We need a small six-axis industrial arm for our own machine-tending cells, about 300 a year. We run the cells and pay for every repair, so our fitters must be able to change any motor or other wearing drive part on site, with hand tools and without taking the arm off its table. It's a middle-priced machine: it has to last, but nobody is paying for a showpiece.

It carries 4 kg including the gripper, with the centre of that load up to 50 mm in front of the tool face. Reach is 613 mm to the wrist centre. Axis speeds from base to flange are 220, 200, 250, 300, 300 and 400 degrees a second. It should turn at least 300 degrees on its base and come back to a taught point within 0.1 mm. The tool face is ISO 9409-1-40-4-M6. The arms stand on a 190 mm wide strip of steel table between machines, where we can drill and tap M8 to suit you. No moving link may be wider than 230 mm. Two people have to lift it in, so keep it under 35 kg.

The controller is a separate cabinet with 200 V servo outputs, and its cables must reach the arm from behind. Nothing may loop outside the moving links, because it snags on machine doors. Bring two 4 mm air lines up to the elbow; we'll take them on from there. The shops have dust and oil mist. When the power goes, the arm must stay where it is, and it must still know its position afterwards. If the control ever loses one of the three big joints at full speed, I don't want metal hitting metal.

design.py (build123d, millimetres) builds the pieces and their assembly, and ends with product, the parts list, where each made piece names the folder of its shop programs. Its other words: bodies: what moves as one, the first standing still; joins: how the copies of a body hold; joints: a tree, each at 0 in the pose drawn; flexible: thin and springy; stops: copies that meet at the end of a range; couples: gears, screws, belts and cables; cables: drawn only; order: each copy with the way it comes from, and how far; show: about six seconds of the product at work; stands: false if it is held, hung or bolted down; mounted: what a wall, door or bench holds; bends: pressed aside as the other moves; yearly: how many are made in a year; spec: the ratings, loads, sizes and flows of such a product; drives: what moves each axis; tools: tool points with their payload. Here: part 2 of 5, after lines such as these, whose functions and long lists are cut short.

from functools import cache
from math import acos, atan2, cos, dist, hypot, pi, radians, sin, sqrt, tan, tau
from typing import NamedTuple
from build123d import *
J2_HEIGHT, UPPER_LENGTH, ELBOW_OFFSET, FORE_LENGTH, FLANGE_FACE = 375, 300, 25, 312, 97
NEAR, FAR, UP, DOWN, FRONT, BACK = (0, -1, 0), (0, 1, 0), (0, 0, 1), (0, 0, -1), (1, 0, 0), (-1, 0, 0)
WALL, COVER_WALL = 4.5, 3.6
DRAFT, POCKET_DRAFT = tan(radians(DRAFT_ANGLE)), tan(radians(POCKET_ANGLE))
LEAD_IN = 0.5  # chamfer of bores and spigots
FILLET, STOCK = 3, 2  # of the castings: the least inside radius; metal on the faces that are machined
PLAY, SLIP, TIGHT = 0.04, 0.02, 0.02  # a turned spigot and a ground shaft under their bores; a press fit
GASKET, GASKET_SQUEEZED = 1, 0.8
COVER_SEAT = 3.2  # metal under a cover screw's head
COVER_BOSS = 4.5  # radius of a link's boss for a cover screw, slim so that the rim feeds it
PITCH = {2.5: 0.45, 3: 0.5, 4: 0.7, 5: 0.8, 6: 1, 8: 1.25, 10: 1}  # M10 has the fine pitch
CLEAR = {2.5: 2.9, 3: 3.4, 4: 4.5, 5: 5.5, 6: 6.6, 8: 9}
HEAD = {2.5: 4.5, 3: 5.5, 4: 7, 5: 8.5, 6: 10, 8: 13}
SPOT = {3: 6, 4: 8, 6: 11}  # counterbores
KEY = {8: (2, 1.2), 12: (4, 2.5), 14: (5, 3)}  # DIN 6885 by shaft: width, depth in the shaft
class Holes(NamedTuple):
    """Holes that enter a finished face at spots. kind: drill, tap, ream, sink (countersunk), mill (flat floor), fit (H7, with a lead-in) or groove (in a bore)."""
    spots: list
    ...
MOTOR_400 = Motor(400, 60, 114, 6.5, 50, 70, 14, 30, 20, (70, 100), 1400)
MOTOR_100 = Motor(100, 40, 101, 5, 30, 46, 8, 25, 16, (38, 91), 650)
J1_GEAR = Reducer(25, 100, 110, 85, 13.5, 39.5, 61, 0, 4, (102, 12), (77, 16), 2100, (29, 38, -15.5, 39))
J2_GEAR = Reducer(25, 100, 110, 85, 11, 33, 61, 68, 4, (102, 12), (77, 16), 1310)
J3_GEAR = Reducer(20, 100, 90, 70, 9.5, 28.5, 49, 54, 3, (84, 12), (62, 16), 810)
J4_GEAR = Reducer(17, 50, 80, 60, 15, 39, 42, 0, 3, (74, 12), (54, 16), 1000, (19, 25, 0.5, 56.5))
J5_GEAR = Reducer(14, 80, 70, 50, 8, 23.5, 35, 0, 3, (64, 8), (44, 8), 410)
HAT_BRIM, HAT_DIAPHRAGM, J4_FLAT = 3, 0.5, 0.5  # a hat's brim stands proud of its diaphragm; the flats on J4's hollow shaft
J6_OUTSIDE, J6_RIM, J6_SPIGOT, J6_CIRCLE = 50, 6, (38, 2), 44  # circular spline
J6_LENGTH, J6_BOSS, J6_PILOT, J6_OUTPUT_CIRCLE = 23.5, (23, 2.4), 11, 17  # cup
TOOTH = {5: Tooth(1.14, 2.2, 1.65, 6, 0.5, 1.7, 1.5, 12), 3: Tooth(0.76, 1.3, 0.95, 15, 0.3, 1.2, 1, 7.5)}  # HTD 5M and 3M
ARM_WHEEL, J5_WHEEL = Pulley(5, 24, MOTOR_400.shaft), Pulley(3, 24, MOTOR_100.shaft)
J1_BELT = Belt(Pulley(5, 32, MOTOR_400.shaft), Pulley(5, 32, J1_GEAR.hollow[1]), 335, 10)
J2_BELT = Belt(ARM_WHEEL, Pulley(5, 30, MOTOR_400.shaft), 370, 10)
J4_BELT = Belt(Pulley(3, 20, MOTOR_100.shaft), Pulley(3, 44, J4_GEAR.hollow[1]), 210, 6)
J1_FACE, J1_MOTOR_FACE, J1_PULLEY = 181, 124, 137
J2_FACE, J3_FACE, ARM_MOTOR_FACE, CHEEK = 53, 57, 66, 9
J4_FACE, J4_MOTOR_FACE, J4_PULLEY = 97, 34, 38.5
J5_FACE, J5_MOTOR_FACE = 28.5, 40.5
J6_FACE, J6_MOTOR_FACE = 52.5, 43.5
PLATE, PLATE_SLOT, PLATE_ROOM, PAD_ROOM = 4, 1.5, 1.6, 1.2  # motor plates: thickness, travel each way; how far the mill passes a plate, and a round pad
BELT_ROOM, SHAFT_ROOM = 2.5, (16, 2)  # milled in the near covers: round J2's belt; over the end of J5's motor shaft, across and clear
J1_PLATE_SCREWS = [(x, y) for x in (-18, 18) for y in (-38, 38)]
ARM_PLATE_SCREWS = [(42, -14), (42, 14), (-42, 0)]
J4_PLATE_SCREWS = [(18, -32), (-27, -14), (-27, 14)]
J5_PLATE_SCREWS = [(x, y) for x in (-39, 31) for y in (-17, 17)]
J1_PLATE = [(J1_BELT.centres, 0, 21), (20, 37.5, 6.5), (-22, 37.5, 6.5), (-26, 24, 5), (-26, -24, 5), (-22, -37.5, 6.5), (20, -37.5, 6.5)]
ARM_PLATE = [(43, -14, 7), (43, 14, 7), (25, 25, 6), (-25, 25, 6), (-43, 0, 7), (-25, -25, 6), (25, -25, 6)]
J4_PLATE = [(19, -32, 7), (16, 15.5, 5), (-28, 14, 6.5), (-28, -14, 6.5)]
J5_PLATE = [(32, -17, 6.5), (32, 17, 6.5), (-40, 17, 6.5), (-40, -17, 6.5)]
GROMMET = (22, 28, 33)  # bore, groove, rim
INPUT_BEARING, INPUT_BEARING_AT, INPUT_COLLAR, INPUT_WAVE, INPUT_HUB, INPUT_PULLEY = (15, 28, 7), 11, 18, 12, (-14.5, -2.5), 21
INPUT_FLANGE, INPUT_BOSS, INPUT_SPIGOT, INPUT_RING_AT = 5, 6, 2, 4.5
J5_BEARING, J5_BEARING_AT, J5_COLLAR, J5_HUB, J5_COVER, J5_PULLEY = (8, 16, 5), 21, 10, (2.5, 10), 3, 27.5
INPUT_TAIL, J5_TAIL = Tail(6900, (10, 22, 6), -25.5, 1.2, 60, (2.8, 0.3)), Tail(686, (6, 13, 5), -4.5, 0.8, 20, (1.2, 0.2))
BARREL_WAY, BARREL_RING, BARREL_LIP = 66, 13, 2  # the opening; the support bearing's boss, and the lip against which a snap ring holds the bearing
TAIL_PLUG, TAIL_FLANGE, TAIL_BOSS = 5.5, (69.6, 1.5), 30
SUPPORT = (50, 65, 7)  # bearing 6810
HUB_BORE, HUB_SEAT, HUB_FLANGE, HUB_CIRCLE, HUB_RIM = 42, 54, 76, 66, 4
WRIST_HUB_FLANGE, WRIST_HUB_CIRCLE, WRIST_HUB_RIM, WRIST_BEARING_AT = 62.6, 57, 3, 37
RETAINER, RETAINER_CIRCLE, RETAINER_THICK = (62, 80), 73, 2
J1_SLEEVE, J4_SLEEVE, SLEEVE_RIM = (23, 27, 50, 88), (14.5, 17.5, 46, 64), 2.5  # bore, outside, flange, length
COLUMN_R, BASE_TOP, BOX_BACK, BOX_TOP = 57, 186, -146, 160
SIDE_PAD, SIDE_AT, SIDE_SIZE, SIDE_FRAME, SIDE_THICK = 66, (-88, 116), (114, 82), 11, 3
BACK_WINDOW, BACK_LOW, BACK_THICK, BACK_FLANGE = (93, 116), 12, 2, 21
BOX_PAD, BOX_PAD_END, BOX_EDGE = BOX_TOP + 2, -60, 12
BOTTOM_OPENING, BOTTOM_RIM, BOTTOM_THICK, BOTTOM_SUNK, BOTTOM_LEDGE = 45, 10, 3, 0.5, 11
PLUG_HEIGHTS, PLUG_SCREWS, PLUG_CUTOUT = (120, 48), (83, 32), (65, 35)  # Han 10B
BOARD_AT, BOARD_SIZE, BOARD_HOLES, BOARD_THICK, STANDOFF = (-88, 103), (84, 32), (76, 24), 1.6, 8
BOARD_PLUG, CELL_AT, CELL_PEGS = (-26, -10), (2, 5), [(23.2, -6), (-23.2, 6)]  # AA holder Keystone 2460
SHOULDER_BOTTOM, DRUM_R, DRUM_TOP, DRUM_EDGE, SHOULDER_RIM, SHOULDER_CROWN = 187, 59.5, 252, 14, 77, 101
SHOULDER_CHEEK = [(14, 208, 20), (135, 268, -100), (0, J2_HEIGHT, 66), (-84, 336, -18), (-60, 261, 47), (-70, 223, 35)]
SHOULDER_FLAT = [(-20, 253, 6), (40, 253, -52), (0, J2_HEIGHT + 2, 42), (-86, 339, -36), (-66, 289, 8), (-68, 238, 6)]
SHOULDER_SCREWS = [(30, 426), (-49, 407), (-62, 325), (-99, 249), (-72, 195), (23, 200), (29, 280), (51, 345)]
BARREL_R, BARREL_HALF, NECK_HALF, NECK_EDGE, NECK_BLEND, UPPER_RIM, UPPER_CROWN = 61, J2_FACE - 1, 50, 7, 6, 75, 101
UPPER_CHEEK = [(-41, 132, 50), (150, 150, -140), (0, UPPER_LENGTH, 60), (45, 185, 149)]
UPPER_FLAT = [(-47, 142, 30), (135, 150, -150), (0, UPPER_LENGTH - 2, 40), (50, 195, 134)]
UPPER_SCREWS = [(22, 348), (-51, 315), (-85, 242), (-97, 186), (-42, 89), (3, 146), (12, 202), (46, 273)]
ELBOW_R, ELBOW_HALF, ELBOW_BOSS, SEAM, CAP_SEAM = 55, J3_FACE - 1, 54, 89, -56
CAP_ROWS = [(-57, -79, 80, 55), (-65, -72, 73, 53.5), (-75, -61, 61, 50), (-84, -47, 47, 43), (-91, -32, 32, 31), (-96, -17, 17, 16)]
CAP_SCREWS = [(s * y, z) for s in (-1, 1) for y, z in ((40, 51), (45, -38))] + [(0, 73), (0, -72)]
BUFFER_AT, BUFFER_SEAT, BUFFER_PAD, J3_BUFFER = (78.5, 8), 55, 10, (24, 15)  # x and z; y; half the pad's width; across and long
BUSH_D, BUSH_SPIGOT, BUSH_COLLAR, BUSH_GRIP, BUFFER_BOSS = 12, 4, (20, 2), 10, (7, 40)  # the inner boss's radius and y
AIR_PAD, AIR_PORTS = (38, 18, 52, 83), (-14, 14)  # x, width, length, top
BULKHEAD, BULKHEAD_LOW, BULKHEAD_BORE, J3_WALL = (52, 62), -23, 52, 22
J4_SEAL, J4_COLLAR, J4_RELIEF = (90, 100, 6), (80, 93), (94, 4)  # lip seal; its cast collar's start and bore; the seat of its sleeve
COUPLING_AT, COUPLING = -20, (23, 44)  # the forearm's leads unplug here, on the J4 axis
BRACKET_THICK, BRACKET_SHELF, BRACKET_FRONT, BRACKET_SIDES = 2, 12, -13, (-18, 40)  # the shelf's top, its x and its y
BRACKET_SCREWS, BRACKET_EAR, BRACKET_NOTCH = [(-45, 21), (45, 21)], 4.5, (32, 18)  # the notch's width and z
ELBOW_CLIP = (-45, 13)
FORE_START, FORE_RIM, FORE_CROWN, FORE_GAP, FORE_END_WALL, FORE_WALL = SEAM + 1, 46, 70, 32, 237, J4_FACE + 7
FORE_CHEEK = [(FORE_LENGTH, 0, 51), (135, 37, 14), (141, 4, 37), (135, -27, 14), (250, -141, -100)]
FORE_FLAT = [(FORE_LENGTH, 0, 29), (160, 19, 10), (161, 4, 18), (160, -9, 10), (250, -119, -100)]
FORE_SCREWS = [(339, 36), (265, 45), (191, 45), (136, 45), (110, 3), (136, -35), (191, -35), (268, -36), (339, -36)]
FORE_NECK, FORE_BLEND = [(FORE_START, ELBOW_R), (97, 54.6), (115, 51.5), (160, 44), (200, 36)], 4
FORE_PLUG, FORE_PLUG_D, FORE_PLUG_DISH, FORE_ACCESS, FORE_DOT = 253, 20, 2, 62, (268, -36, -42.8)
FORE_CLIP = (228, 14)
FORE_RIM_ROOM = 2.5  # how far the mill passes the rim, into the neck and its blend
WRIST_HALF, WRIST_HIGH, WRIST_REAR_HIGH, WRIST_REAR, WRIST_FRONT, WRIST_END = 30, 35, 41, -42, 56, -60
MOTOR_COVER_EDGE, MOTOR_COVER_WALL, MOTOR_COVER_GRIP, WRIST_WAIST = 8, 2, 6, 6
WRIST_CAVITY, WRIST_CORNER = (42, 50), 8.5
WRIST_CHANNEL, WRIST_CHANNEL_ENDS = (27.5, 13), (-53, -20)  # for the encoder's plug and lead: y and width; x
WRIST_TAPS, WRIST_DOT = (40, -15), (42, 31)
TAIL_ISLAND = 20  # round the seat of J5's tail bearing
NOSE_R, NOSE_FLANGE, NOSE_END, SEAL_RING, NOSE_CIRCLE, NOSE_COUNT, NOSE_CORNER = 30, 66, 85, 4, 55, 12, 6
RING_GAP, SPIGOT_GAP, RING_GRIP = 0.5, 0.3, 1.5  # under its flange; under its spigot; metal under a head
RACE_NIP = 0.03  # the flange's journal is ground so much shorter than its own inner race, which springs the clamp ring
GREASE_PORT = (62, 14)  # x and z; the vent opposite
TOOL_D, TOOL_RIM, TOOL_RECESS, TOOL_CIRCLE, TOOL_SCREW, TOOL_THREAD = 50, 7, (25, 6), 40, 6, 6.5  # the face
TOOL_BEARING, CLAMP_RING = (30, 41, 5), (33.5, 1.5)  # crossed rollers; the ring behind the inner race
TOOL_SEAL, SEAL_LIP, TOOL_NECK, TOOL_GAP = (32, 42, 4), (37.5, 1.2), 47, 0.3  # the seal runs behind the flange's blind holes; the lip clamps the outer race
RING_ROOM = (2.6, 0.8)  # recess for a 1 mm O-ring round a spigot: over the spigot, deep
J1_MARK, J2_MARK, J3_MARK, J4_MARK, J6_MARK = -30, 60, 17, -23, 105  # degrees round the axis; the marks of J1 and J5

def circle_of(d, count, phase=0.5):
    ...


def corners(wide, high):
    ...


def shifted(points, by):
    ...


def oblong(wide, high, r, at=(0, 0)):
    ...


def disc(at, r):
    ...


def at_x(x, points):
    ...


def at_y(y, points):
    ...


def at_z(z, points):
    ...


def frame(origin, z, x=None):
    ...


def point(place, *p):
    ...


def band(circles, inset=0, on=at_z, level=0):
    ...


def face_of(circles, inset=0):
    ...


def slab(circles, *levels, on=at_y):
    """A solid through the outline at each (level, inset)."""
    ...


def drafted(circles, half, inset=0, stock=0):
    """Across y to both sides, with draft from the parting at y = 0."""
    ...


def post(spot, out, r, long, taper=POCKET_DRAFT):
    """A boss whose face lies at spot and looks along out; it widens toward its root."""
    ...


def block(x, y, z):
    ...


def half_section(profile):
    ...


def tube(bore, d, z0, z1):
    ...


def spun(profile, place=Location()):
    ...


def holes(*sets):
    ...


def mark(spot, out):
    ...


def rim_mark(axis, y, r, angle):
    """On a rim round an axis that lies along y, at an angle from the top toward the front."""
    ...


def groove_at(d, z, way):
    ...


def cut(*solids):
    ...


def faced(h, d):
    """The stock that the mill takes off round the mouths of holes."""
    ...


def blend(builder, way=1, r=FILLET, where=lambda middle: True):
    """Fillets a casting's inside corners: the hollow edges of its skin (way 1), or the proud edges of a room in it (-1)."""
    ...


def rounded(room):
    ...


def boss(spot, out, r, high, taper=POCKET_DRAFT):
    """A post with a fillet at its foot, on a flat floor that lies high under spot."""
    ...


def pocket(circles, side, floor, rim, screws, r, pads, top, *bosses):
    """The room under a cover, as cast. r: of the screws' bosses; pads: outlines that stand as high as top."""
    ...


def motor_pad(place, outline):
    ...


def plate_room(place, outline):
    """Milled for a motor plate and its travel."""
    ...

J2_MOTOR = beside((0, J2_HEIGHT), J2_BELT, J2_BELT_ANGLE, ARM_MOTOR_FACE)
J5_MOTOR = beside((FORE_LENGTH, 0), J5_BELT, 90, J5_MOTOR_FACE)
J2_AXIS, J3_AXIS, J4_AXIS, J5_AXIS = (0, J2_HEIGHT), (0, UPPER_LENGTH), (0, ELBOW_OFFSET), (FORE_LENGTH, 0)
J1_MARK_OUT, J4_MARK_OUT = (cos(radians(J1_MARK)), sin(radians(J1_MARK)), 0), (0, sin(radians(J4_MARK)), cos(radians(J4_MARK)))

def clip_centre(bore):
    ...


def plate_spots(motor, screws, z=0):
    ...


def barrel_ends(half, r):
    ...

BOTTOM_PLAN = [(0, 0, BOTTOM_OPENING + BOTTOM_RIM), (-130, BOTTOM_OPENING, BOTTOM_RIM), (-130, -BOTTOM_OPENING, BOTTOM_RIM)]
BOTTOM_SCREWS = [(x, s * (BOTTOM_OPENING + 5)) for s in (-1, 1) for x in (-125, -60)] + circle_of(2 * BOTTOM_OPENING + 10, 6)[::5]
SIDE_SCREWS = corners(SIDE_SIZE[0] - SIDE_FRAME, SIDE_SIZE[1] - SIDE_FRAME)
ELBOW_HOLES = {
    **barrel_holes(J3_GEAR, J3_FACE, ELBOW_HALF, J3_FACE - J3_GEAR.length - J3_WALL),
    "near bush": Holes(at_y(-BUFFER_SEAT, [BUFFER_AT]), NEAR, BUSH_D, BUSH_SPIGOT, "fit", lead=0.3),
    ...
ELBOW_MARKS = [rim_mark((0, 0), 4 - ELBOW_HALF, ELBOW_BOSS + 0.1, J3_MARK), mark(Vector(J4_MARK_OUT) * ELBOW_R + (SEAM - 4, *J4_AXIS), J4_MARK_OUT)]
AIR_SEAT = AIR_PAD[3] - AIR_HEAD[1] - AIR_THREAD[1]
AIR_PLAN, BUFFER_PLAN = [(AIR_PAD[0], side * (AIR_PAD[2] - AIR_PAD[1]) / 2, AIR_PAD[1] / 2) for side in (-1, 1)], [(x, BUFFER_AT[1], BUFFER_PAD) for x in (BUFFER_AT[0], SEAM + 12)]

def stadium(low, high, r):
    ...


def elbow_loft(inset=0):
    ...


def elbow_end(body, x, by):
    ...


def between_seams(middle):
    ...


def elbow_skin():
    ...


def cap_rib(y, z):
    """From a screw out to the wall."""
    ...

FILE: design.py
@cache
def elbow_room():
    middle, r = sum(BULKHEAD) / 2, (BULKHEAD[1] - BULKHEAD[0]) / 2
    buffers = [post((BUFFER_AT[0], side * BUFFER_BOSS[1], BUFFER_AT[1]), (0, -side, 0), BUFFER_BOSS[0], 14, 0) for side in (-1, 1)]
    air_block = [(AIR_PAD[0] - 28, AIR_SEAT + 12, 1), (AIR_PAD[0] - 7, AIR_SEAT + 4, 4), (BULKHEAD[0] - 3.8, AIR_SEAT - 4, -4), (BULKHEAD[0] + 2.5, AIR_SEAT - 8, 1), (BULKHEAD[0] + 2.5, AIR_SEAT + 12, 1)]
    with BuildPart() as room:
        add(elbow_loft(WALL))
        split(bisect_by=Plane.YZ.offset(J4_COLLAR[0]), keep=Keep.BOTTOM)
        cut(slab([(middle, BULKHEAD_LOW + r, r), (middle, 90, r)], (-60, 0), (60, 0)))
        cut(slab([(0, 0, J3_GEAR.outside / 2 + 5), (middle, -16, r - 1), (middle, 16, r - 1)], (-60, 0), (-J3_WALL, 0)))
        cut(post((0, ELBOW_HALF - BARREL_RING, 0), NEAR, SUPPORT[1] / 2 + 6, 12, 0), *buffers, *[cap_rib(*screw) for screw in CAP_SCREWS + BRACKET_SCREWS])
        cut(*[post((x - STOCK, y, z), BACK, 6.5, STOCK + (32 if z < -40 else 19), 0) for x, y, z in ELBOW_HOLES["motor screws"].spots])
        blend(room, -1, where=between_seams)
        cut(slab(air_block, (-30, 0), (30, 0)))
        add([elbow_end(room.part, CAP_SEAM, -5), post((SEAM + 5, *J4_AXIS), FRONT, J4_COLLAR[1] / 2, SEAM + 6 - J4_COLLAR[0], 0).cut(*buffers)])
        add(post((BULKHEAD[1] + 1, *J4_AXIS), FRONT, BULKHEAD_BORE / 2, 2 * r + 1.5, 0))
        add(post((0, ELBOW_HALF + 3, 0), FAR, SUPPORT[1] / 2 - 2.5, 20, 0))
        add(rounded(post((BULKHEAD[0] + 4, *J4_AXIS), FRONT, J4_BELT.driven.radius + 3.5, BULKHEAD[0] - J4_PULLEY + 7, 0)))
    return room.part


def make_elbow_housing():
    with BuildPart() as elbow:
        add(elbow_skin())
        cut(elbow_room())
        add(block((CAP_SEAM, SEAM), (-100, 100), (-100, AIR_PAD[3])), mode=Mode.INTERSECT)
        cut(*[slab(BUFFER_PLAN, (side * BUFFER_SEAT, -1), (side * 70, -1)) for side in (-1, 1)])
        holes(*barrel_ends(ELBOW_HALF, ELBOW_BOSS), faced(ELBOW_HOLES["motor screws"], 14), *ELBOW_HOLES.values(), *ELBOW_MARKS)
    return elbow.part


CAP_FACE = CAP_SEAM - GASKET_SQUEEZED
CAP_HOLES = {"screws": Holes(at_x(CAP_FACE, CAP_SCREWS), FRONT, CLEAR[4], COVER_SEAT + 1),
             "heads": Holes(at_x(CAP_FACE - COVER_SEAT - 16, CAP_SCREWS), BACK, SPOT[4], 16, "mill", 4)}


def cap_loft(wall):
    rows = [(CAP_FACE, *CAP_ROWS[0][1:]), *CAP_ROWS[1:]]
    tilt = [radians(a) for a in (0, 25, 35, 50, 65, 80)]
    return Solid.make_loft([band(stadium(*row), wall * cos(t), at_x, x + wall * sin(t)) for (x, *row), t in zip(rows, tilt)])


def cap_room(past):
    inner = cap_loft(WALL)
    with BuildPart() as room:
        add([inner, elbow_end(inner, CAP_FACE, past)])
        cut(*[post((CAP_FACE + 15, y, z), FRONT, 6, 50) for y, z in CAP_SCREWS])
    return room.part


def make_elbow_cap():
    with BuildPart() as cap:
        add(cap_loft(0))
        cut(cap_room(4))
        holes(*CAP_HOLES.values())
    return cap.part


# ======== Forearm ========

FORE_FLOOR, FORE_LIP, WRIST_BEARING_END = J5_FACE + J5_GEAR.nose, WRIST_HALF + 0.5, WRIST_BEARING_AT + SUPPORT[2]
FORE_HOLES = {
    "relief": Holes([(FORE_START, 0, 0)], BACK, *J4_RELIEF, "fit"),
    "spigot": Holes([(FORE_START + J4_RELIEF[1], 0, 0)], BACK, J4_GEAR.spigot, J4_FACE - FORE_START - J4_RELIEF[1], "fit"),
    "sleeve seat": Holes([(J4_FACE, 0, 0)], BACK, J4_SLEEVE[2] + 0.2, SLEEVE_RIM, "mill"),
    "cable way": Holes([(J4_FACE, 0, 0)], BACK, 40, 10, "mill"),
    "head seat": Holes([(FORE_WALL + 3, 0, 0)], FRONT, 62, 3, "mill"),
    "J4 screws": Holes(at_x(J4_FACE, circle_of(*J4_GEAR.inner)), BACK, CLEAR[3], 9),
    "reducer seat": Holes(at_y(-J5_MOTOR_FACE, [J5_AXIS]), NEAR, J5_GEAR.outside, J5_MOTOR_FACE - FORE_FLOOR, "fit"),
    "spline way": Holes(at_y(-FORE_FLOOR, [J5_AXIS]), NEAR, J5_GEAR.spigot + 2, 9, "mill"),
    "reducer screws": Holes(at_y(-FORE_FLOOR, shifted(circle_of(*J5_GEAR.outer, 0), J5_AXIS)), NEAR, 3, 8, "tap"),
    "motor screws": Holes(plate_spots(J5_MOTOR, J5_PLATE_SCREWS), NEAR, 4, 9.5, "tap"),
    "near cover": Holes(at_y(-FORE_RIM, FORE_SCREWS), NEAR, 3, 7.5, "tap"),
    "retainer seat": Holes(at_y(WRIST_BEARING_END + 1.5, [J5_AXIS]), FAR, RETAINER[1] + 0.4, 1.5, "mill", 1),
    "bearing seat": Holes(at_y(WRIST_BEARING_END, [J5_AXIS]), FAR, SUPPORT[1], SUPPORT[2], "fit"),
    "hub way": Holes(at_y(WRIST_BEARING_AT, [J5_AXIS]), FAR, SUPPORT[1] - 2, 7, "mill"),
    "retainer screws": Holes(at_y(WRIST_BEARING_END, shifted(circle_of(RETAINER_CIRCLE, 4), J5_AXIS)), FAR, 3, 7.5, "tap"),
    "clip screw": Holes(at_y(FORE_RIM, [FORE_CLIP]), FAR, 4, 8, "tap"),
    "far cover": Holes(at_y(FORE_RIM, FORE_SCREWS), FAR, 3, 7.5, "tap")}
FORE_MARKS = [mark(Vector(J4_MARK_OUT) * (ELBOW_R - 0.2) + (FORE_START + 4, 0, 0), J4_MARK_OUT), rim_mark(J5_AXIS, -FORE_GAP - 4, FORE_CHEEK[0][2] + 0.2, 0), mark(FORE_DOT, DOWN)]


@cache
def fore_skin():
    with BuildPart() as neck:
        with BuildSketch(Plane.XY.rotated((-45, 0, 0))):
            with BuildLine():
                Spline(*FORE_NECK)
                Polyline(FORE_NECK[-1], (FORE_NECK[-1][0], 0), (FORE_START - 2 * STOCK, 0), (FORE_START - 2 * STOCK, ELBOW_R), FORE_NECK[0])
            make_face()
        revolve(axis=Axis.X)
    with BuildPart() as skin:
        add([neck.part, drafted(FORE_CHEEK, FORE_RIM, 0, 20)])
        blend(skin, r=FORE_BLEND)
        cut(*[block((FORE_START + 8, 400), (side * (FORE_RIM + STOCK), side * 80), (-80, 80)).cut(Pos(8, 0, 0) * neck.part) for side in (-1, 1)])
        cut(slab(oblong(200, 2 * FORE_GAP, FILLET, (FORE_END_WALL + 100, 0)), (-60, 0), (60, 0), on=at_z))
        add(boss((FORE_LENGTH, STOCK - FORE_LIP, 0), FAR, 37, FORE_GAP - FORE_LIP + STOCK))
        add(drafted(oblong(400, 200, 0.5, (FORE_START - STOCK + 200, 0)), ELBOW_R + 0.5), mode=Mode.INTERSECT)
    return skin.part


@cache
def fore_room():
    half = FORE_GAP + 0.5
    with BuildPart() as room:
        add(rounded(slab(oblong(2 * half, 83, 6, (0, 5)), (128, 0), (FORE_END_WALL - 5, 0), on=at_x)))
        add(rounded(slab(oblong(2 * half, 74, 22, (0, 2)), (FORE_WALL + STOCK, 0), (138, 0), on=at_x)))
        add(post((FORE_END_WALL + 1, 0, 0), FRONT, FORE_ACCESS / 2, 10, 0))
        add(J5_MOTOR * slab(oblong(54, 50, 6, (-5, 0)), (4, 0), (-10, 0), on=at_z))
        add(slab(oblong(84, 62, 14, (162, 4)), (half - 4, 0), (half + 6, 0)))
    return room.part


def fore_pockets():
    near = pocket(FORE_CHEEK, -1, FORE_FLOOR, FORE_RIM, FORE_SCREWS, COVER_BOSS, [motor_pad(J5_MOTOR, J5_PLATE), disc(J5_AXIS, 39)], J5_MOTOR_FACE + STOCK)
    far = pocket(FORE_CHEEK, 1, FORE_FLOOR, FORE_RIM, FORE_SCREWS, COVER_BOSS, [disc(J5_AXIS, 55)], WRIST_BEARING_END + 1.5,
                 boss((FORE_CLIP[0], FORE_RIM + STOCK, FORE_CLIP[1]), FAR, 6, FORE_RIM + STOCK - FORE_FLOOR))
    return [near, far]


def make_forearm():
    with BuildPart() as arm:
        add(fore_skin())
        split(bisect_by=Plane.YZ.offset(FORE_START))
        cut(*[slab(FORE_CHEEK, (side * FORE_RIM, -FORE_RIM_ROOM), (side * 60, -FORE_RIM_ROOM)) for side in (-1, 1)])
        cut(*fore_pockets())
        cut(fore_room(), plate_room(J5_MOTOR, J5_PLATE))
        holes(faced(FORE_HOLES["reducer seat"], 79), Holes(at_y(-FORE_LIP, [J5_AXIS]), FAR, 2 * (37 + PAD_ROOM), 0, "mill", STOCK + 1), *FORE_HOLES.values(), *FORE_MARKS)
    return arm.part


# ======== Covers: rim on y = 0, crown toward side ========
# The far covers mirror the near ones, without the rooms for belt and shaft

class Cover(NamedTuple):
    rim: list
    flat: list
    high: float
    swell: tuple  # two handles (across, up) of the curve from rim to flat
    screws: list
    screw: float


SHOULDER_COVER = Cover(SHOULDER_CHEEK, SHOULDER_FLAT, SHOULDER_CROWN - SHOULDER_RIM - GASKET_SQUEEZED, ((0.01, 0.5), (0.2, 0.6)), SHOULDER_SCREWS, 4)
UPPER_COVER = Cover(UPPER_CHEEK, UPPER_FLAT, UPPER_CROWN - UPPER_RIM - GASKET_SQUEEZED, ((0.03, 0.6), (0.16, 0.74)), UPPER_SCREWS, 4)
FORE_COVER = Cover(FORE_CHEEK, FORE_FLAT, FORE_CROWN - FORE_RIM - GASKET_SQUEEZED, ((0.03, 0.66), (0.12, 0.84)), FORE_SCREWS, 3)
BELT_WAY = [(*point(J2_MOTOR, x, 0, 0)[::2], wheel.radius + TOOTH[wheel.pitch].back + BELT_ROOM) for x, wheel in ((0, J2_BELT.motor), (J2_BELT.centres, J2_BELT.driven))]
BELT_WAY_DEEP = J2_FACE + INPUT_PULLEY + TOOTH[J2_BELT.pitch].face + BELT_ROOM - SHOULDER_RIM - GASKET_SQUEEZED
SHAFT_ROOM_FLOOR = point(Pos(0, FORE_RIM + GASKET_SQUEEZED, 0) * J5_MOTOR, 0, 0, MOTOR_100.shaft_length + SHAFT_ROOM[1])


def crown(cover, side, wall=0, past=0):
    """The cover's outer body, or with wall the room inside it; past runs it on beyond the rim."""
    (a, b), sections = cover.swell, []
    for t in (0, 0.17, 0.34, 0.5, 0.66, 0.83, 1):
        across, up = (3 * t * (1 - t) ** 2 * p + 3 * t * t * (1 - t) * q + t ** 3 for p, q in zip(a, b))
        circles = [tuple(u + (v - u) * across for u, v in zip(p, q)) for p, q in zip(cover.rim, cover.flat)]
        slope = radians(78) * t
        sections.append(band(circles, wall * cos(slope), at_y, side * (cover.high * up - wall * sin(slope))))
    body = Solid.make_loft(sections)
    return body.fuse(slab(cover.rim, (0, wall), (-side * past, wall - past * POCKET_DRAFT))) if past else body


def cover_holes(cover, side):
    seat = cover.high - COVER_SEAT
    found = {"screws": Holes(at_y(0, cover.screws), (0, -side, 0), CLEAR[cover.screw], COVER_SEAT + 1),
             "heads": Holes(at_y(side * cover.high, cover.screws), (0, side, 0), SPOT[cover.screw], seat, "mill", 1)}
    if cover is FORE_COVER:
        found["plug seat"] = Holes([(FORE_PLUG, side * cover.high, 0)], (0, side, 0), FORE_PLUG_D, 2.5, "fit", 1, lead=FORE_PLUG_DISH)
        found["plug"] = Holes([(FORE_PLUG, side * (cover.high - 2.5), 0)], (0, side, 0), 8, 13, "tap")
        if side < 0:
            found["shaft room"] = Holes([SHAFT_ROOM_FLOOR], FAR, SHAFT_ROOM[0], 0, "mill", SHAFT_ROOM[1])
    return found

def cover_room(cover, side, past, stock=0):
    r = SPOT[cover.screw] / 2 + 2.6 + stock
    with BuildPart() as room:
        add(crown(cover, side, COVER_WALL, past))
        cut(*[post(spot, (0, -side, 0), r - 15 * POCKET_DRAFT, cover.high + 15) for spot in at_y(-side * 15, cover.screws)])
        if cover is FORE_COVER:
            cut(spun([(0, 0), (7.5, 0), (8, 6.5), (14, 9.5), (14, 12), (0, 12)], frame((FORE_PLUG, side * (cover.high - 12.5), 0), (0, side, 0))))
    return room.part


def finished_cover(cover, side):
    with BuildPart() as part:
        add(crown(cover, side))
        cut(cover_room(cover, side, 4))
        holes(*cover_holes(cover, side).values())
    return part.part


def make_near_shoulder_cover():
    with BuildPart() as cover:
        add(finished_cover(SHOULDER_COVER, -1))
        cut(slab(BELT_WAY, (1, 0), (-BELT_WAY_DEEP, 0)))
    return cover.part


def make_far_shoulder_cover():
    return finished_cover(SHOULDER_COVER, 1)


def make_near_arm_cover():
    return finished_cover(UPPER_COVER, -1)


def make_far_arm_cover():
    return finished_cover(UPPER_COVER, 1)


def make_near_forearm_cover():
    return finished_cover(FORE_COVER, -1)


def make_far_forearm_cover():
    return finished_cover(FORE_COVER, 1)


# ======== Wrist ========

NOSE_SCREWS, MOTOR_COVER_SCREWS = corners(44, 56), corners(42, 62)
WRIST_SIDE = [(WRIST_REAR + 1, 1 - WRIST_REAR_HIGH, 1), (WRIST_WAIST, -WRIST_HIGH - 60, -60), (WRIST_FRONT - 0.5, 0.5 - WRIST_HIGH, 0.5),
              (WRIST_FRONT - 0.5, WRIST_HIGH - 0.5, 0.5), (WRIST_WAIST, WRIST_HIGH + 60, -60), (WRIST_REAR + 1, WRIST_REAR_HIGH - 1, 1)]
J5_HEADS = J5_FACE - 4
TOOL_START = J6_FACE + J6_LENGTH + CLAMP_RING[1]
RACE_END, RING_AT = TOOL_START + TOOL_BEARING[2], NOSE_END + RING_GAP
J6_MARK_OUT = (0, -sin(radians(J6_MARK)), cos(radians(J6_MARK)))
# J6's grease is shut in by the motor's shaft seal, O-rings at motor flange, nose and seal ring, and the lip seal; every screw hole round it is blind
WRIST_HOLES = {
    "spline seat": Holes([(0, -WRIST_HALF, 0)], NEAR, J5_GEAR.spigot, WRIST_HALF - J5_FACE, "fit"),
    "tail seat": Holes([(0, -J5_FACE, 0)], NEAR, J5_TAIL.size[1], J5_TAIL.gap - J5_TAIL.at, "fit", lead=0.3),
    "spline screws": Holes(at_y(-J5_FACE, circle_of(*J5_GEAR.inner)), NEAR, CLEAR[3], 5),
    "hub seat": Holes([(0, WRIST_HALF, 0)], FAR, SUPPORT[0], 9.5, "fit"),
    "head seat": Holes([(0, WRIST_HALF, 0)], FAR, SUPPORT[0] - 0.2, WRIST_HALF + WRIST_CAVITY[0] / 2, "mill"),
    "hub screws": Holes(at_y(WRIST_HALF, circle_of(WRIST_HUB_CIRCLE, 4)), FAR, 3, 10, "tap"),
    "reducer seat": Holes([(WRIST_FRONT, 0, 0)], FRONT, J6_OUTSIDE, WRIST_FRONT - J6_FACE, "fit"),
    "motor pilot": Holes([(J6_FACE, 0, 0)], FRONT, MOTOR_100.pilot, J6_FACE - J6_MOTOR_FACE + 1, "fit"),
    "motor ring": Holes([(J6_MOTOR_FACE, 0, 0)], BACK, MOTOR_100.pilot + RING_ROOM[0], RING_ROOM[1], "mill"),
    "spline heads": Holes(at_x(J6_FACE, circle_of(J6_CIRCLE, 8)), FRONT, 5.9, 3.3, cone=0),
    "motor screws": Holes(at_x(J6_MOTOR_FACE, circle_of(MOTOR_100.circle, 4)), BACK, 4, 6.1, "tap", beyond=1.55),
    "nose screws": Holes(at_x(WRIST_FRONT, NOSE_SCREWS), FRONT, 4, 9, "tap"),
    "cover screws": Holes(at_x(WRIST_REAR, MOTOR_COVER_SCREWS), BACK, 3, 7.5, "tap")}
WRIST_ANCHORS = [Holes([(*WRIST_TAPS, way[2] * WRIST_HIGH)], way, 4, 7.2, "tap", beyond=1.6) for way in (UP, DOWN)]  # for a tool's cable
WRIST_MARKS = [mark((0, 6 - WRIST_HALF, WRIST_HIGH + 0.3), UP), mark((WRIST_DOT[0], -WRIST_HALF, WRIST_DOT[1]), NEAR)]
NOSE_MARK = mark(Vector(J6_MARK_OUT) * NOSE_R + (NOSE_END - 3, 0, 0), J6_MARK_OUT)
GREASE_PORTS = [Holes([(GREASE_PORT[0], side * (WRIST_HALF + 0.5), -side * GREASE_PORT[1])], (0, side, 0), 5, 8.5, "tap", beyond=15) for side in (-1, 1)]
MOTOR_COVER_FACE = WRIST_REAR - GASKET_SQUEEZED
MOTOR_COVER_HOLES = {"screws": Holes(at_x(MOTOR_COVER_FACE, MOTOR_COVER_SCREWS), FRONT, CLEAR[3], MOTOR_COVER_GRIP + 1),
                     "heads": Holes(at_x(WRIST_END, MOTOR_COVER_SCREWS), BACK, SPOT[3], WRIST_REAR - WRIST_END - MOTOR_COVER_GRIP, "mill")}
NOSE_HOLES = {"ring seat": Holes([(NOSE_END, 0, 0)], FRONT, J6_OUTSIDE, NOSE_END - RACE_END + SPIGOT_GAP, "fit"),
              "front ring": Holes([(RACE_END, 0, 0)], FRONT, TOOL_BEARING[1] + RING_ROOM[0], RING_ROOM[1], "mill"),
              "bearing seat": Holes([(RACE_END - RING_ROOM[1], 0, 0)], FRONT, TOOL_BEARING[1], TOOL_BEARING[2] - RING_ROOM[1], "fit", lead=0.3),
              "bore": Holes([(TOOL_START, 0, 0)], FRONT, J6_SPIGOT[0], TOOL_START - WRIST_FRONT, "fit", lead=0.2),
              "spline room": Holes([(WRIST_FRONT, 0, 0)], BACK, J6_OUTSIDE + 0.2, J6_FACE + J6_RIM - WRIST_FRONT, "mill"),
              "rear ring": Holes([(WRIST_FRONT, 0, 0)], BACK, J6_OUTSIDE + RING_ROOM[0], RING_ROOM[1], "mill"),
              "spline screws": Holes(at_x(J6_FACE + J6_RIM, circle_of(J6_CIRCLE, 8)), BACK, 3, 7.5, "tap"),
              "ring screws": Holes(at_x(NOSE_END, circle_of(NOSE_CIRCLE, NOSE_COUNT, 0)), FRONT, 2.5, 7, "tap"),
              "heads": Holes(at_x(NOSE_FLANGE, NOSE_SCREWS), FRONT, SPOT[4], 4, "mill"),
              "screws": Holes(at_x(WRIST_FRONT, NOSE_SCREWS), BACK, CLEAR[4], 7)}
MOTOR_COVER_PLAN, NOSE_PLAN = oblong(2 * WRIST_HALF, 2 * WRIST_REAR_HIGH, 9), oblong(2 * WRIST_HALF + 1, 2 * WRIST_HIGH, NOSE_CORNER)
CAVITY_PLAN, CHANNEL_PLAN = oblong(*WRIST_CAVITY, WRIST_CORNER), oblong(*WRIST_CHANNEL, 4.5, (WRIST_CHANNEL[0] / 2, 0))


def make_wrist_housing():
    with BuildPart() as housing:
        with BuildSketch(Plane.XZ):
            add(face_of(WRIST_SIDE))
        extrude(amount=WRIST_HALF, both=True)
        cut(slab(CAVITY_PLAN, (WRIST_REAR - 1, 0), (J6_MOTOR_FACE, 0), on=at_x))
        cut(slab(CHANNEL_PLAN, (WRIST_REAR - 1, 0), (WRIST_CHANNEL_ENDS[1], 0), on=at_x))
        cut(spun(tube(TAIL_ISLAND, WRIST_HOLES["head seat"].d, -J5_HEADS, 0), frame((0, 0, 0), FAR)))
        holes(*WRIST_HOLES.values(), *WRIST_ANCHORS, *WRIST_MARKS)
    return housing.part


def make_motor_cover():
    with BuildPart() as cover:
        add(slab(MOTOR_COVER_PLAN, (MOTOR_COVER_FACE, 0), (WRIST_END, 0), on=at_x))
        fillet(cover.faces().sort_by(Axis.X)[0].edges(), MOTOR_COVER_EDGE)
        cut(slab(CAVITY_PLAN, (WRIST_REAR + 1, 0), (WRIST_END + MOTOR_COVER_WALL, 0), on=at_x))
        cut(slab(CHANNEL_PLAN, (WRIST_REAR + 1, 0), (WRIST_CHANNEL_ENDS[0], 0), on=at_x))
        holes(*MOTOR_COVER_HOLES.values())
    return cover.part


def make_wrist_nose():
    with BuildPart() as nose:
        add(slab(NOSE_PLAN, (WRIST_FRONT, 0), (NOSE_FLANGE, 0), on=at_x))
        add(post((NOSE_END, 0, 0), FRONT, NOSE_R, NOSE_END - NOSE_FLANGE, 0))
        holes(*NOSE_HOLES.values(), *GREASE_PORTS, NOSE_MARK)
    return nose.part


# ======== Turned pieces: an outer and an inner line of (r, z), both toward +z ========

class Turned(NamedTuple):
    outer: list
    inner: list = []
    holes: dict = {}
    grooves: list = []  # from z, to z, root diameter, diameter of the shaft or bore
    keys: list = []  # shaft diameter, middle z, length


def eased(line, *which, by=LEAD_IN):
    """Chamfers those corners of a line; its two ends meet the end faces."""
    out = []
    for k, (r, z) in enumerate(line):
        if k not in [w % len(line) for w in which]:
            out.append((r, z))
            continue
        for other in (k - 1, k + 1):
            if 0 <= other < len(line):
                long = dist(line[other], (r, z))
                out.append((r + (line[other][0] - r) * abs(by) / long, z + (line[other][1] - z) * abs(by) / long))
            else:
                out.append((r - by, z))
    return out


def steps(start, *rounds):
    """(diameter, end z), ... as a line."""
    line = []
    for d, end in rounds:
        line, start = line + [(d / 2, start), (d / 2, end)], end
    return line


def bore_line(start, *rounds):
    return eased(steps(start, *rounds), 0, -1, by=-LEAD_IN)


def key_shape(shaft, z, long, high):
    wide, deep = KEY[shaft]
    return slab([(0, z - (long - wide) / 2, wide / 2), (0, z + (long - wide) / 2, wide / 2)], (shaft / 2 - deep, 0), (shaft / 2 - deep + high, 0), on=at_x)


def keyway_top(shaft):
    return shaft / 2 + KEY[shaft][0] - KEY[shaft][1] + 0.3


def keyway(shaft, z0, z1):
    return block((0, keyway_top(shaft)), (-KEY[shaft][0] / 2, KEY[shaft][0] / 2), (z0, z1))


def turn(t):
    """The features of a turned piece."""
    revolve(half_section(t.outer + (t.inner[::-1] or [(0, t.outer[-1][1]), (0, t.outer[0][1])])), Axis.Z)
    for z0, z1, root, d in t.grooves:
        cut(spun(tube(root, d + (1 if d > root else -1), z0, z1)))
    for shaft, z, long in t.keys:
        cut(key_shape(shaft, z, long, 6))
    holes(*t.holes.values())


def turned(t):
    with BuildPart() as part:
        turn(t)
    return part.part


def through(z, points, screw, deep):
    return Holes(at_z(z, points), UP, CLEAR[screw], deep + 0.5)


INPUT_BEARING_END, J5_BEARING_END = INPUT_BEARING_AT + INPUT_BEARING[2], J5_BEARING_AT + J5_BEARING[2]
INPUT_SEAL, J5_SEAL = (INPUT_COLLAR, INPUT_BEARING[1], 4), (J5_COLLAR, J5_BEARING[1], 4)
INPUT_KEYS, J5_KEY = (8, 10), 6


def pulley_long(wheel):
    return TOOTH[wheel.pitch].rim + TOOTH[wheel.pitch].face


def input_housing(gear):
    top = CHEEK + INPUT_FLANGE
    return Turned(eased(steps(-INPUT_SPIGOT, (gear.pilot - PLAY, CHEEK), (gear.spigot, top), (36, top + INPUT_BOSS)), 0, 3, -1),
                  bore_line(-INPUT_SPIGOT, (INPUT_BEARING[1], INPUT_BEARING_END), (25.5, top + INPUT_BOSS)),
                  {"screws": through(top, circle_of(*gear.inner), gear.screw, INPUT_FLANGE)},
                  [groove_at(INPUT_BEARING[1], INPUT_BEARING_AT, -1), (INPUT_RING_AT - 0.75, INPUT_RING_AT + 0.75, gear.pilot - 1.6, gear.pilot)])


def tail_cover(gear):
    """Pressed into the barrel's wall under the hat, in the input shaft's frame. Its flange stays 1 clear of the diaphragm."""
    floor, (_, seat, wide), ring = -gear.length, INPUT_TAIL.size, -gear.length - TAIL_PLUG / 2
    top = INPUT_TAIL.at + wide + LEAD_IN
    return Turned(eased(steps(floor - TAIL_PLUG, (BARREL_WAY + 2 * TIGHT, floor), (TAIL_FLANGE[0], floor + TAIL_FLANGE[1]), (TAIL_BOSS, top)), 0, -1),
                  [], {"seat": Holes([(0, 0, top)], UP, seat, top - INPUT_TAIL.at + INPUT_TAIL.gap, "fit")}, [(ring - 0.75, ring + 0.75, BARREL_WAY - 1.6, BARREL_WAY)])


J2_HOUSING, J3_HOUSING, J2_TAIL_COVER, J3_TAIL_COVER = input_housing(J2_GEAR), input_housing(J3_GEAR), tail_cover(J2_GEAR), tail_cover(J3_GEAR)
J5_RIM, J5_TOP = J5_GEAR.length + J5_COVER, J5_BEARING_END + 1
# Its spigot centres it in the hat's rigid brim, and stays 0.5 clear of the diaphragm
J5_HOUSING = Turned(eased(steps(J5_HUB[1] + 0.5, (24, J5_GEAR.length - HAT_BRIM + HAT_DIAPHRAGM + 0.5), (J5_GEAR.spigot - PLAY, J5_GEAR.length), (J5_GEAR.outside - 0.2, J5_RIM), (30, J5_TOP)), 0, 2, 5, by=0.3),
                    eased(steps(J5_HUB[1] + 0.5, (J5_BEARING[1], J5_BEARING_END), (14.4, J5_TOP)), 0, by=-0.3),
                    {"screws": through(J5_RIM, circle_of(*J5_GEAR.outer, 0), 3, J5_COVER)}, [groove_at(16, J5_BEARING_AT, -1)])
INPUT_END, J5_END = INPUT_PULLEY + pulley_long(ARM_WHEEL), J5_PULLEY + pulley_long(J5_WHEEL)
INPUT_SHAFT = Turned(eased(steps(INPUT_TAIL.at, (INPUT_TAIL.size[0], INPUT_TAIL.at + INPUT_TAIL.size[2]), (INPUT_WAVE - SLIP, INPUT_HUB[1]), (INPUT_COLLAR, INPUT_BEARING_AT),
                                 (INPUT_BEARING[0], INPUT_PULLEY), (MOTOR_400.shaft - SLIP, INPUT_END)), 0, 2, 5, 7, -1, by=0.3),
                     [], {}, [groove_at(15, INPUT_BEARING_END, 1), groove_at(INPUT_WAVE, INPUT_HUB[0], -1)],
                     [(INPUT_WAVE, sum(INPUT_HUB) / 2, INPUT_KEYS[0]), (14, (INPUT_PULLEY + INPUT_END) / 2, INPUT_KEYS[1])])
J5_SHAFT = Turned(eased(steps(J5_TAIL.at, (J5_TAIL.size[0], J5_TAIL.at + J5_TAIL.size[2]), (MOTOR_100.shaft - SLIP, J5_HUB[1]), (J5_COLLAR, J5_BEARING_AT),
                              (J5_BEARING[0], J5_BEARING_END + 0.45), (MOTOR_100.shaft - SLIP, J5_END)), 0, 2, 5, -1, by=0.2),
                  [], {}, [groove_at(8, J5_BEARING_END, 1), groove_at(8, J5_HUB[0], -1)],
                  [(8, sum(J5_HUB) / 2 + 0.1, J5_KEY), (8, (J5_PULLEY + J5_END) / 2, J5_KEY)])
HUB_SHOULDER, HUB_FLOAT = -CHEEK - BARREL_LIP - 0.5, 0.5  # the reducer alone sets the link sideways, so the hub's shoulder stays off its bearing
# The hub slides in its bearing, so no force crosses the balls; two jacking screws draw it out of the cheek
SUPPORT_HUB = Turned(eased(steps(HUB_SHOULDER - SUPPORT[2] - 1.5, (SUPPORT[0] - SLIP, HUB_SHOULDER), (HUB_SEAT - PLAY, 0), (HUB_FLANGE, HUB_RIM)), 0, 2, -1),
                     eased(steps(HUB_SHOULDER - SUPPORT[2] - 1.5, (HUB_BORE, HUB_RIM)), 0, -1, by=-1.5),
                     {"screws": through(HUB_RIM, circle_of(HUB_CIRCLE, 6, 0), 4, HUB_RIM), "jacking": Holes(at_z(HUB_RIM, circle_of(HUB_CIRCLE, 2)), UP, 4, HUB_RIM + 1.5, "tap")})
WRIST_HUB = Turned(eased(steps(-3, (SUPPORT[0] - PLAY, 0), (WRIST_HUB_FLANGE, WRIST_HUB_RIM), (SUPPORT[0], WRIST_BEARING_END - WRIST_HALF)), 0, -1),
                   eased(steps(-3, (HUB_BORE, WRIST_BEARING_END - WRIST_HALF)), 0, -1, by=-1.5), {"screws": through(WRIST_HUB_RIM, circle_of(WRIST_HUB_CIRCLE, 4), 3, WRIST_HUB_RIM)})
J1_TUBE, J4_TUBE = (Turned(eased(steps(SLEEVE_RIM - long, (d, 0.1), (rim, SLEEVE_RIM)), 0, by=0.3), bore_line(SLEEVE_RIM - long, (bore, SLEEVE_RIM))) for bore, d, rim, long in (J1_SLEEVE, J4_SLEEVE))
TOOL_LONG, SEAL_SPIGOT, SEAL_AT = FLANGE_FACE - TOOL_START, RING_AT - RACE_END, RACE_END + SEAL_LIP[1]
J6_SCREWS, TOOL_MARK_OUT = circle_of(J6_OUTPUT_CIRCLE, 6), (J6_MARK_OUT[2], -J6_MARK_OUT[1], 0)
# The flange is J6's output shaft: a pilot for the cup, the bearing's journal and the seal's land lie behind its rim
TOOL_FLANGE = Turned(eased(steps(-CLAMP_RING[1] - 2, (J6_PILOT - SLIP, RACE_NIP), (TOOL_BEARING[0], TOOL_BEARING[2]), (TOOL_SEAL[0], SEAL_AT + TOOL_SEAL[2] + TOOL_GAP - TOOL_START),
                                 (TOOL_NECK, TOOL_LONG - TOOL_RIM), (TOOL_D - SLIP, TOOL_LONG)), 0, 2, 4, -1, by=0.3),
                     [], {"recess": Holes([(0, 0, TOOL_LONG)], UP, *TOOL_RECESS, "fit"),
                          "cup screws": Holes(at_z(RACE_NIP, J6_SCREWS), DOWN, 4, 7.5, "tap", beyond=2),
                          "tool screws": Holes(at_z(TOOL_LONG, circle_of(TOOL_CIRCLE, 4)), UP, TOOL_SCREW, TOOL_THREAD, "tap", beyond=1.6, cone=0),
                          "tool pin": Holes([(TOOL_CIRCLE / 2, 0, TOOL_LONG)], UP, TOOL_SCREW, 6, "ream", cone=0),
                          "mark": mark(Vector(TOOL_MARK_OUT) * (TOOL_D / 2) + (0, 0, TOOL_LONG - TOOL_RIM / 2), TOOL_MARK_OUT)})
BUSH_LONG = BUSH_COLLAR[1] + J3_BUFFER[1] - 1
BUFFER_BUSH = Turned(eased(steps(0.3 - BUSH_SPIGOT, (BUSH_D - SLIP, 0), BUSH_COLLAR, (BUSH_D, BUSH_LONG)), 0, by=0.3),
                     [], {"screw": through(BUSH_LONG, [(0, 0)], 6, BUSH_LONG + BUSH_SPIGOT), "head": Holes([(0, 0, BUSH_LONG)], UP, HEAD[6] + 0.4, BUSH_LONG - BUSH_GRIP, cone=0)})
J4_LAND = Turned(eased(steps(FORE_START - SEAM - J4_SEAL[2] - 1.5, (J4_SEAL[0], 0), (J4_RELIEF[0] + 4 * TIGHT, J4_RELIEF[1])), 0, -1),
                 bore_line(FORE_START - SEAM - J4_SEAL[2] - 1.5, (J4_SEAL[0] - 6, J4_RELIEF[1])))
SEAL_HOLDER = Turned(steps(-SEAL_SPIGOT, (J6_OUTSIDE - PLAY, 0), (2 * NOSE_R, SEAL_RING)),
                     eased(steps(-SEAL_SPIGOT, (SEAL_LIP[0], SEAL_AT - RING_AT), (TOOL_SEAL[1], SEAL_AT + TOOL_SEAL[2] - RING_AT), (TOOL_NECK + 2 * TOOL_GAP, SEAL_RING)), 3, -1, by=-0.2),
                     {"heads": Holes(at_z(SEAL_RING, circle_of(NOSE_CIRCLE, NOSE_COUNT, 0)), UP, 6, SEAL_RING - RING_GRIP, "mill"),
                      "screws": through(RING_GRIP, circle_of(NOSE_CIRCLE, NOSE_COUNT, 0), 2.5, RING_GRIP + 0.5)})


def make_j2_input_housing():
    return turned(J2_HOUSING)


def make_j3_input_housing():
    return turned(J3_HOUSING)


def make_j5_input_housing():
    return turned(J5_HOUSING)


def make_j2_tail_cover():
    return turned(J2_TAIL_COVER)


def make_j3_tail_cover():
    return turned(J3_TAIL_COVER)


def make_buffer_bush():
    return turned(BUFFER_BUSH)


def make_input_shaft():
    return turned(INPUT_SHAFT)


def make_j5_input_shaft():
    return turned(J5_SHAFT)


def make_support_hub():
    return turned(SUPPORT_HUB)


def make_wrist_hub():
    return turned(WRIST_HUB)


def make_j1_sleeve():
    return turned(J1_TUBE)


def make_j4_sleeve():
    return turned(J4_TUBE)


def make_j4_seal_sleeve():
    return turned(J4_LAND)


def make_tool_flange():
    return turned(TOOL_FLANGE)


def make_seal_ring():
    return turned(SEAL_HOLDER)


# ======== Pulleys: teeth from z = 0 up, then the rim; the two of a drive face opposite ways ========

J1_PULLEY_SEAT, J1_PULLEY_SOCKET, J1_PULLEY_CIRCLE = J1_FACE + J1_GEAR.hollow[2] - J1_PULLEY, 5, 33.5
J4_PULLEY_SEAT = J4_FACE - J4_GEAR.hollow[3] - J4_PULLEY  # a shoulder that bears on the hollow shaft's end
J4_SET_SCREW = (J4_PULLEY_SEAT + TOOTH[3].face) / 2


def pulley_blank(wheel):
    t, long, bore, r = TOOTH[wheel.pitch], pulley_long(wheel), wheel.bore, wheel.radius
    rounds = [(2 * r, t.face), (2 * r + 2 * t.back + 1, long)]
    if wheel is J1_BELT.driven:
        top = J1_PULLEY_SEAT + J1_PULLEY_SOCKET
        return Turned(steps(0, *rounds, (bore + 6, top)), eased(steps(0, (J1_SLEEVE[1] + 1, J1_PULLEY_SEAT), (bore, top)), -1, by=-LEAD_IN),
                      {"screws": Holes(at_z(0, circle_of(J1_PULLEY_CIRCLE, 4)), DOWN, CLEAR[3], J1_PULLEY_SEAT + 0.5)})
    screw, ways, z, inner = (4 if wheel.pitch == 5 else 3), [FRONT], t.face / 2, [(bore, long)]
    if wheel is J4_BELT.driven:
        ways, z, inner = [FRONT, FAR], J4_SET_SCREW, [(J4_GEAR.hollow[0], J4_PULLEY_SEAT), *inner]
    return Turned(steps(0, *rounds), eased(steps(0, *inner), 0, -1, by=-0.3),
                  {f"set screw {k}": Holes([(r * w[0], r * w[1], z)], w, screw, r - bore / 2 + 3 * PITCH[screw], "tap") for k, w in enumerate(ways, 1)})


def pulley_groove(wheel):
    """The groove on +x, as circles: a tip, the root, a tip."""
    t, flare = TOOTH[wheel.pitch], radians(TOOTH[wheel.pitch].flare)
    root, tips = wheel.radius - t.deep + t.root, wheel.radius - t.tip
    aside = pi / 2 + flare - acos((t.root + t.tip - root * sin(flare)) / tips)
    return [(tips * cos(aside), -tips * sin(aside), t.tip), (root, 0, -t.root), (tips * cos(aside), tips * sin(aside), t.tip)]


def pulley_teeth(wheel):
    turns = [tau * k / wheel.teeth for k in range(wheel.teeth)]
    return [(x * cos(a) - y * sin(a), x * sin(a) + y * cos(a), r) for a in turns for x, y, r in pulley_groove(wheel)]


def pulley(wheel):
    with BuildPart() as part:
        blank = pulley_blank(wheel)
        turn(blank._replace(outer=[(wheel.radius + 0.5, z) for _, z in blank.outer[:2]] + blank.outer[2:], holes={}))
        with BuildSketch():
            Circle(wheel.radius + 1)
            add(face_of(pulley_teeth(wheel)), mode=Mode.SUBTRACT)
        extrude(amount=TOOTH[wheel.pitch].face, mode=Mode.SUBTRACT)
        holes(*blank.holes.values())
        if wheel.bore in KEY:
            cut(keyway(wheel.bore, -1, 20))
    return part.part


def make_j1_motor_pulley():
    return pulley(J1_BELT.motor)


def make_j1_hollow_pulley():
    return pulley(J1_BELT.driven)


def make_arm_pulley():
    return pulley(ARM_WHEEL)


def make_j2_pulley():
    return pulley(J2_BELT.driven)


def make_j4_motor_pulley():
    return pulley(J4_BELT.motor)


def make_j4_hollow_pulley():
    return pulley(J4_BELT.driven)


def make_j5_pulley():
    return pulley(J5_WHEEL)


# ======== Flat pieces, lying on z = 0 ========

def flat_sketch(outline, rounds=(), windows=(), slots=()):
    """rounds: (diameter, points), ..."""
    with BuildSketch() as sketch:
        add(face_of(outline))
        for window in windows:
            add(window, mode=Mode.SUBTRACT)
        for d, points in rounds:
            with Locations(points):
                Circle(d / 2, mode=Mode.SUBTRACT)
        if slots:
            with Locations(slots):
                SlotCenterToCenter(2 * PLATE_SLOT, CLEAR[4], mode=Mode.SUBTRACT)
    return sketch.sketch


def flat(sketch, thick, *drilled):
    with BuildPart() as part:
        extrude(sketch, thick, dir=UP)
        holes(*drilled)
    return part.part


def plate_sketch(outline, motor, slots, *more):
    return flat_sketch(outline, [(motor.pilot + 0.3, [(0, 0)]), *more], slots=slots)


def plate_taps(motor):
    return Holes(at_z(PLATE, circle_of(motor.circle, 4)), UP, 4, PLATE + 1.5, "tap")


def j1_plate_sketch():
    """The grommet's hole is open to the edge, so that the motor comes out and the harness stays."""
    with BuildSketch() as sketch:
        add(plate_sketch(J1_PLATE, MOTOR_400, J1_PLATE_SCREWS, (GROMMET[1], [(J1_BELT.centres, 0)])))
        with Locations((J1_BELT.centres, 0)):
            Rectangle(GROMMET[2], GROMMET[0] - 2, align=(Align.MIN, Align.CENTER), mode=Mode.SUBTRACT)
    return sketch.sketch


def make_j1_motor_plate():
    return flat(j1_plate_sketch(), PLATE, plate_taps(MOTOR_400))


def make_arm_motor_plate():
    return flat(plate_sketch(ARM_PLATE, MOTOR_400, ARM_PLATE_SCREWS), PLATE, plate_taps(MOTOR_400))


def make_j4_motor_plate():
    return flat(plate_sketch(J4_PLATE, MOTOR_100, J4_PLATE_SCREWS), PLATE, plate_taps(MOTOR_100))


def make_j5_motor_plate():
    return flat(plate_sketch(J5_PLATE, MOTOR_100, J5_PLATE_SCREWS), PLATE, plate_taps(MOTOR_100))


def make_bearing_retainer():
    with BuildPart() as ring:
        with BuildSketch():
            Circle(RETAINER[1] / 2)
            Circle(RETAINER[0] / 2, mode=Mode.SUBTRACT)
            with Locations(circle_of(RETAINER_CIRCLE, 4)):
                Circle(CLEAR[3] / 2, mode=Mode.SUBTRACT)
        extrude(amount=RETAINER_THICK)
    return ring.part


def make_clamp_ring():
    with BuildPart() as ring:
        with BuildSketch():
            Circle(CLAMP_RING[0] / 2)
            Circle(J6_PILOT / 2 + 0.1, mode=Mode.SUBTRACT)
            with Locations(J6_SCREWS):
                Circle(2.1, mode=Mode.SUBTRACT)
        extrude(amount=CLAMP_RING[1])
    return ring.part


BRACKET_BEND = (CAP_SEAM + BRACKET_THICK, BRACKET_SHELF + BRACKET_THICK)  # x and z of its centre
BRACKET_CLIPS = [(COUPLING_AT, clip_centre(COUPLING[0])[0]), ELBOW_CLIP]


def bracket_shelf():
    with BuildSketch() as sketch:
        with Locations((BRACKET_BEND[0], BRACKET_SIDES[0])):
            Rectangle(BRACKET_FRONT - BRACKET_BEND[0], BRACKET_SIDES[1] - BRACKET_SIDES[0], align=Align.MIN)
        fillet(sketch.vertices().group_by(Axis.X)[-1], 5)
        with Locations(BRACKET_CLIPS):
            Circle(CLEAR[4] / 2, mode=Mode.SUBTRACT)
    return sketch.sketch


def bracket_flange():
    """In (y, z); the notch passes the coupling's leads."""
    y, z = BRACKET_SCREWS[1]
    with BuildSketch() as sketch:
        with Locations((0, BRACKET_BEND[1])):
            Rectangle(2 * (y + BRACKET_EAR), z + BRACKET_EAR - BRACKET_BEND[1], align=(Align.CENTER, Align.MIN))
        with Locations((0, BRACKET_NOTCH[1])):
            RectangleRounded(BRACKET_NOTCH[0], 20, 4, align=(Align.CENTER, Align.MIN), mode=Mode.SUBTRACT)
        fillet(sketch.vertices().group_by(Axis.Y)[-1], 3)
        with Locations(BRACKET_SCREWS):
            Circle(CLEAR[4] / 2, mode=Mode.SUBTRACT)
    return sketch.sketch


def make_harness_bracket():
    t = BRACKET_THICK
    with BuildPart() as bracket:
        with BuildSketch(Plane.XZ.offset(-BRACKET_SIDES[1])):
            with Locations(BRACKET_BEND):
                Circle(2 * t)
                Circle(t, mode=Mode.SUBTRACT)
                Rectangle(2 * t, 2 * t, align=Align.MAX, mode=Mode.INTERSECT)
        extrude(amount=BRACKET_SIDES[1] - BRACKET_SIDES[0])
        extrude(Plane.XY.offset(BRACKET_SHELF) * bracket_shelf(), t, dir=DOWN)
        extrude(Plane.YZ.offset(CAP_SEAM) * bracket_flange(), t, dir=BACK)
    return bracket.part


BOTTOM_SINKS = Holes(at_z(0, BOTTOM_SCREWS), DOWN, 3, BOTTOM_THICK + 0.5, "sink")
SIDE_SINKS = Holes(at_z(SIDE_THICK, SIDE_SCREWS), UP, 3, SIDE_THICK + 0.5, "sink")

BOARD_SPOTS = shifted(corners(*BOARD_HOLES), (BOARD_AT[0] - SIDE_AT[0], SIDE_AT[1] - BOARD_AT[1]))
STANDOFF_HOLES = Holes(at_z(SIDE_THICK, BOARD_SPOTS), UP, 4.2, SIDE_THICK + 0.5)


def make_bottom_plate():
    return flat(flat_sketch(BOTTOM_PLAN), BOTTOM_THICK, BOTTOM_SINKS)


def make_side_plate():
    return flat(flat_sketch(oblong(*SIDE_SIZE, 4)), SIDE_THICK, SIDE_SINKS)


def make_battery_plate():
    return flat(flat_sketch(oblong(*SIDE_SIZE, 4)), SIDE_THICK, SIDE_SINKS, STANDOFF_HOLES)


def make_battery_board():
    return flat(flat_sketch(oblong(*BOARD_SIZE, 2), [(3.2, corners(*BOARD_HOLES)), (2.6, shifted(CELL_PEGS, CELL_AT))]), BOARD_THICK)


def gasket(outline, screws, screw):
    with BuildSketch() as window:
        add(face_of(outline, WALL))
        with Locations(screws):
            Circle(screw + 1.5, mode=Mode.SUBTRACT)
    return flat(flat_sketch(outline, [(CLEAR[screw], screws)], [window.sketch]), GASKET)


def make_shoulder_gasket():
    return gasket(SHOULDER_CHEEK, SHOULDER_SCREWS, 4)


def make_arm_gasket():
    return gasket(UPPER_CHEEK, UPPER_SCREWS, 4)


def make_forearm_gasket():
    return gasket(FORE_CHEEK, FORE_SCREWS, 3)


def make_cap_gasket():
    return gasket(stadium(*CAP_ROWS[0][1:]), CAP_SCREWS, 4)


def make_bottom_gasket():
    return flat(flat_sketch(BOTTOM_PLAN, [(CLEAR[3], BOTTOM_SCREWS)], [face_of(BOTTOM_PLAN, BOTTOM_RIM - 0.5)]), GASKET)


def make_wrist_gasket():
    return flat(flat_sketch(MOTOR_COVER_PLAN, [(CLEAR[3], MOTOR_COVER_SCREWS)], [face_of(CAVITY_PLAN), face_of(CHANNEL_PLAN)]), GASKET)


def make_side_gasket():
    window = oblong(SIDE_SIZE[0] - 2 * SIDE_FRAME, SIDE_SIZE[1] - 2 * SIDE_FRAME, 5)
    return flat(flat_sketch(oblong(*SIDE_SIZE, 4), [(CLEAR[3], SIDE_SCREWS)], [face_of(window)]), GASKET)


BACK_MIDDLE, BACK_WIDE, BACK_BEND = sum(PLUG_HEIGHTS) / 2, 2 * COLUMN_R, BOX_PAD - BACK_THICK
BACK_INSIDE = BOX_BACK - GASKET_SQUEEZED
PLUG_SPOTS = [p for z in PLUG_HEIGHTS for p in shifted(corners(*PLUG_SCREWS), (0, z))]
UNIONS, EARTH = [(-28, BACK_MIDDLE), (-8, BACK_MIDDLE)], (12, BACK_MIDDLE)
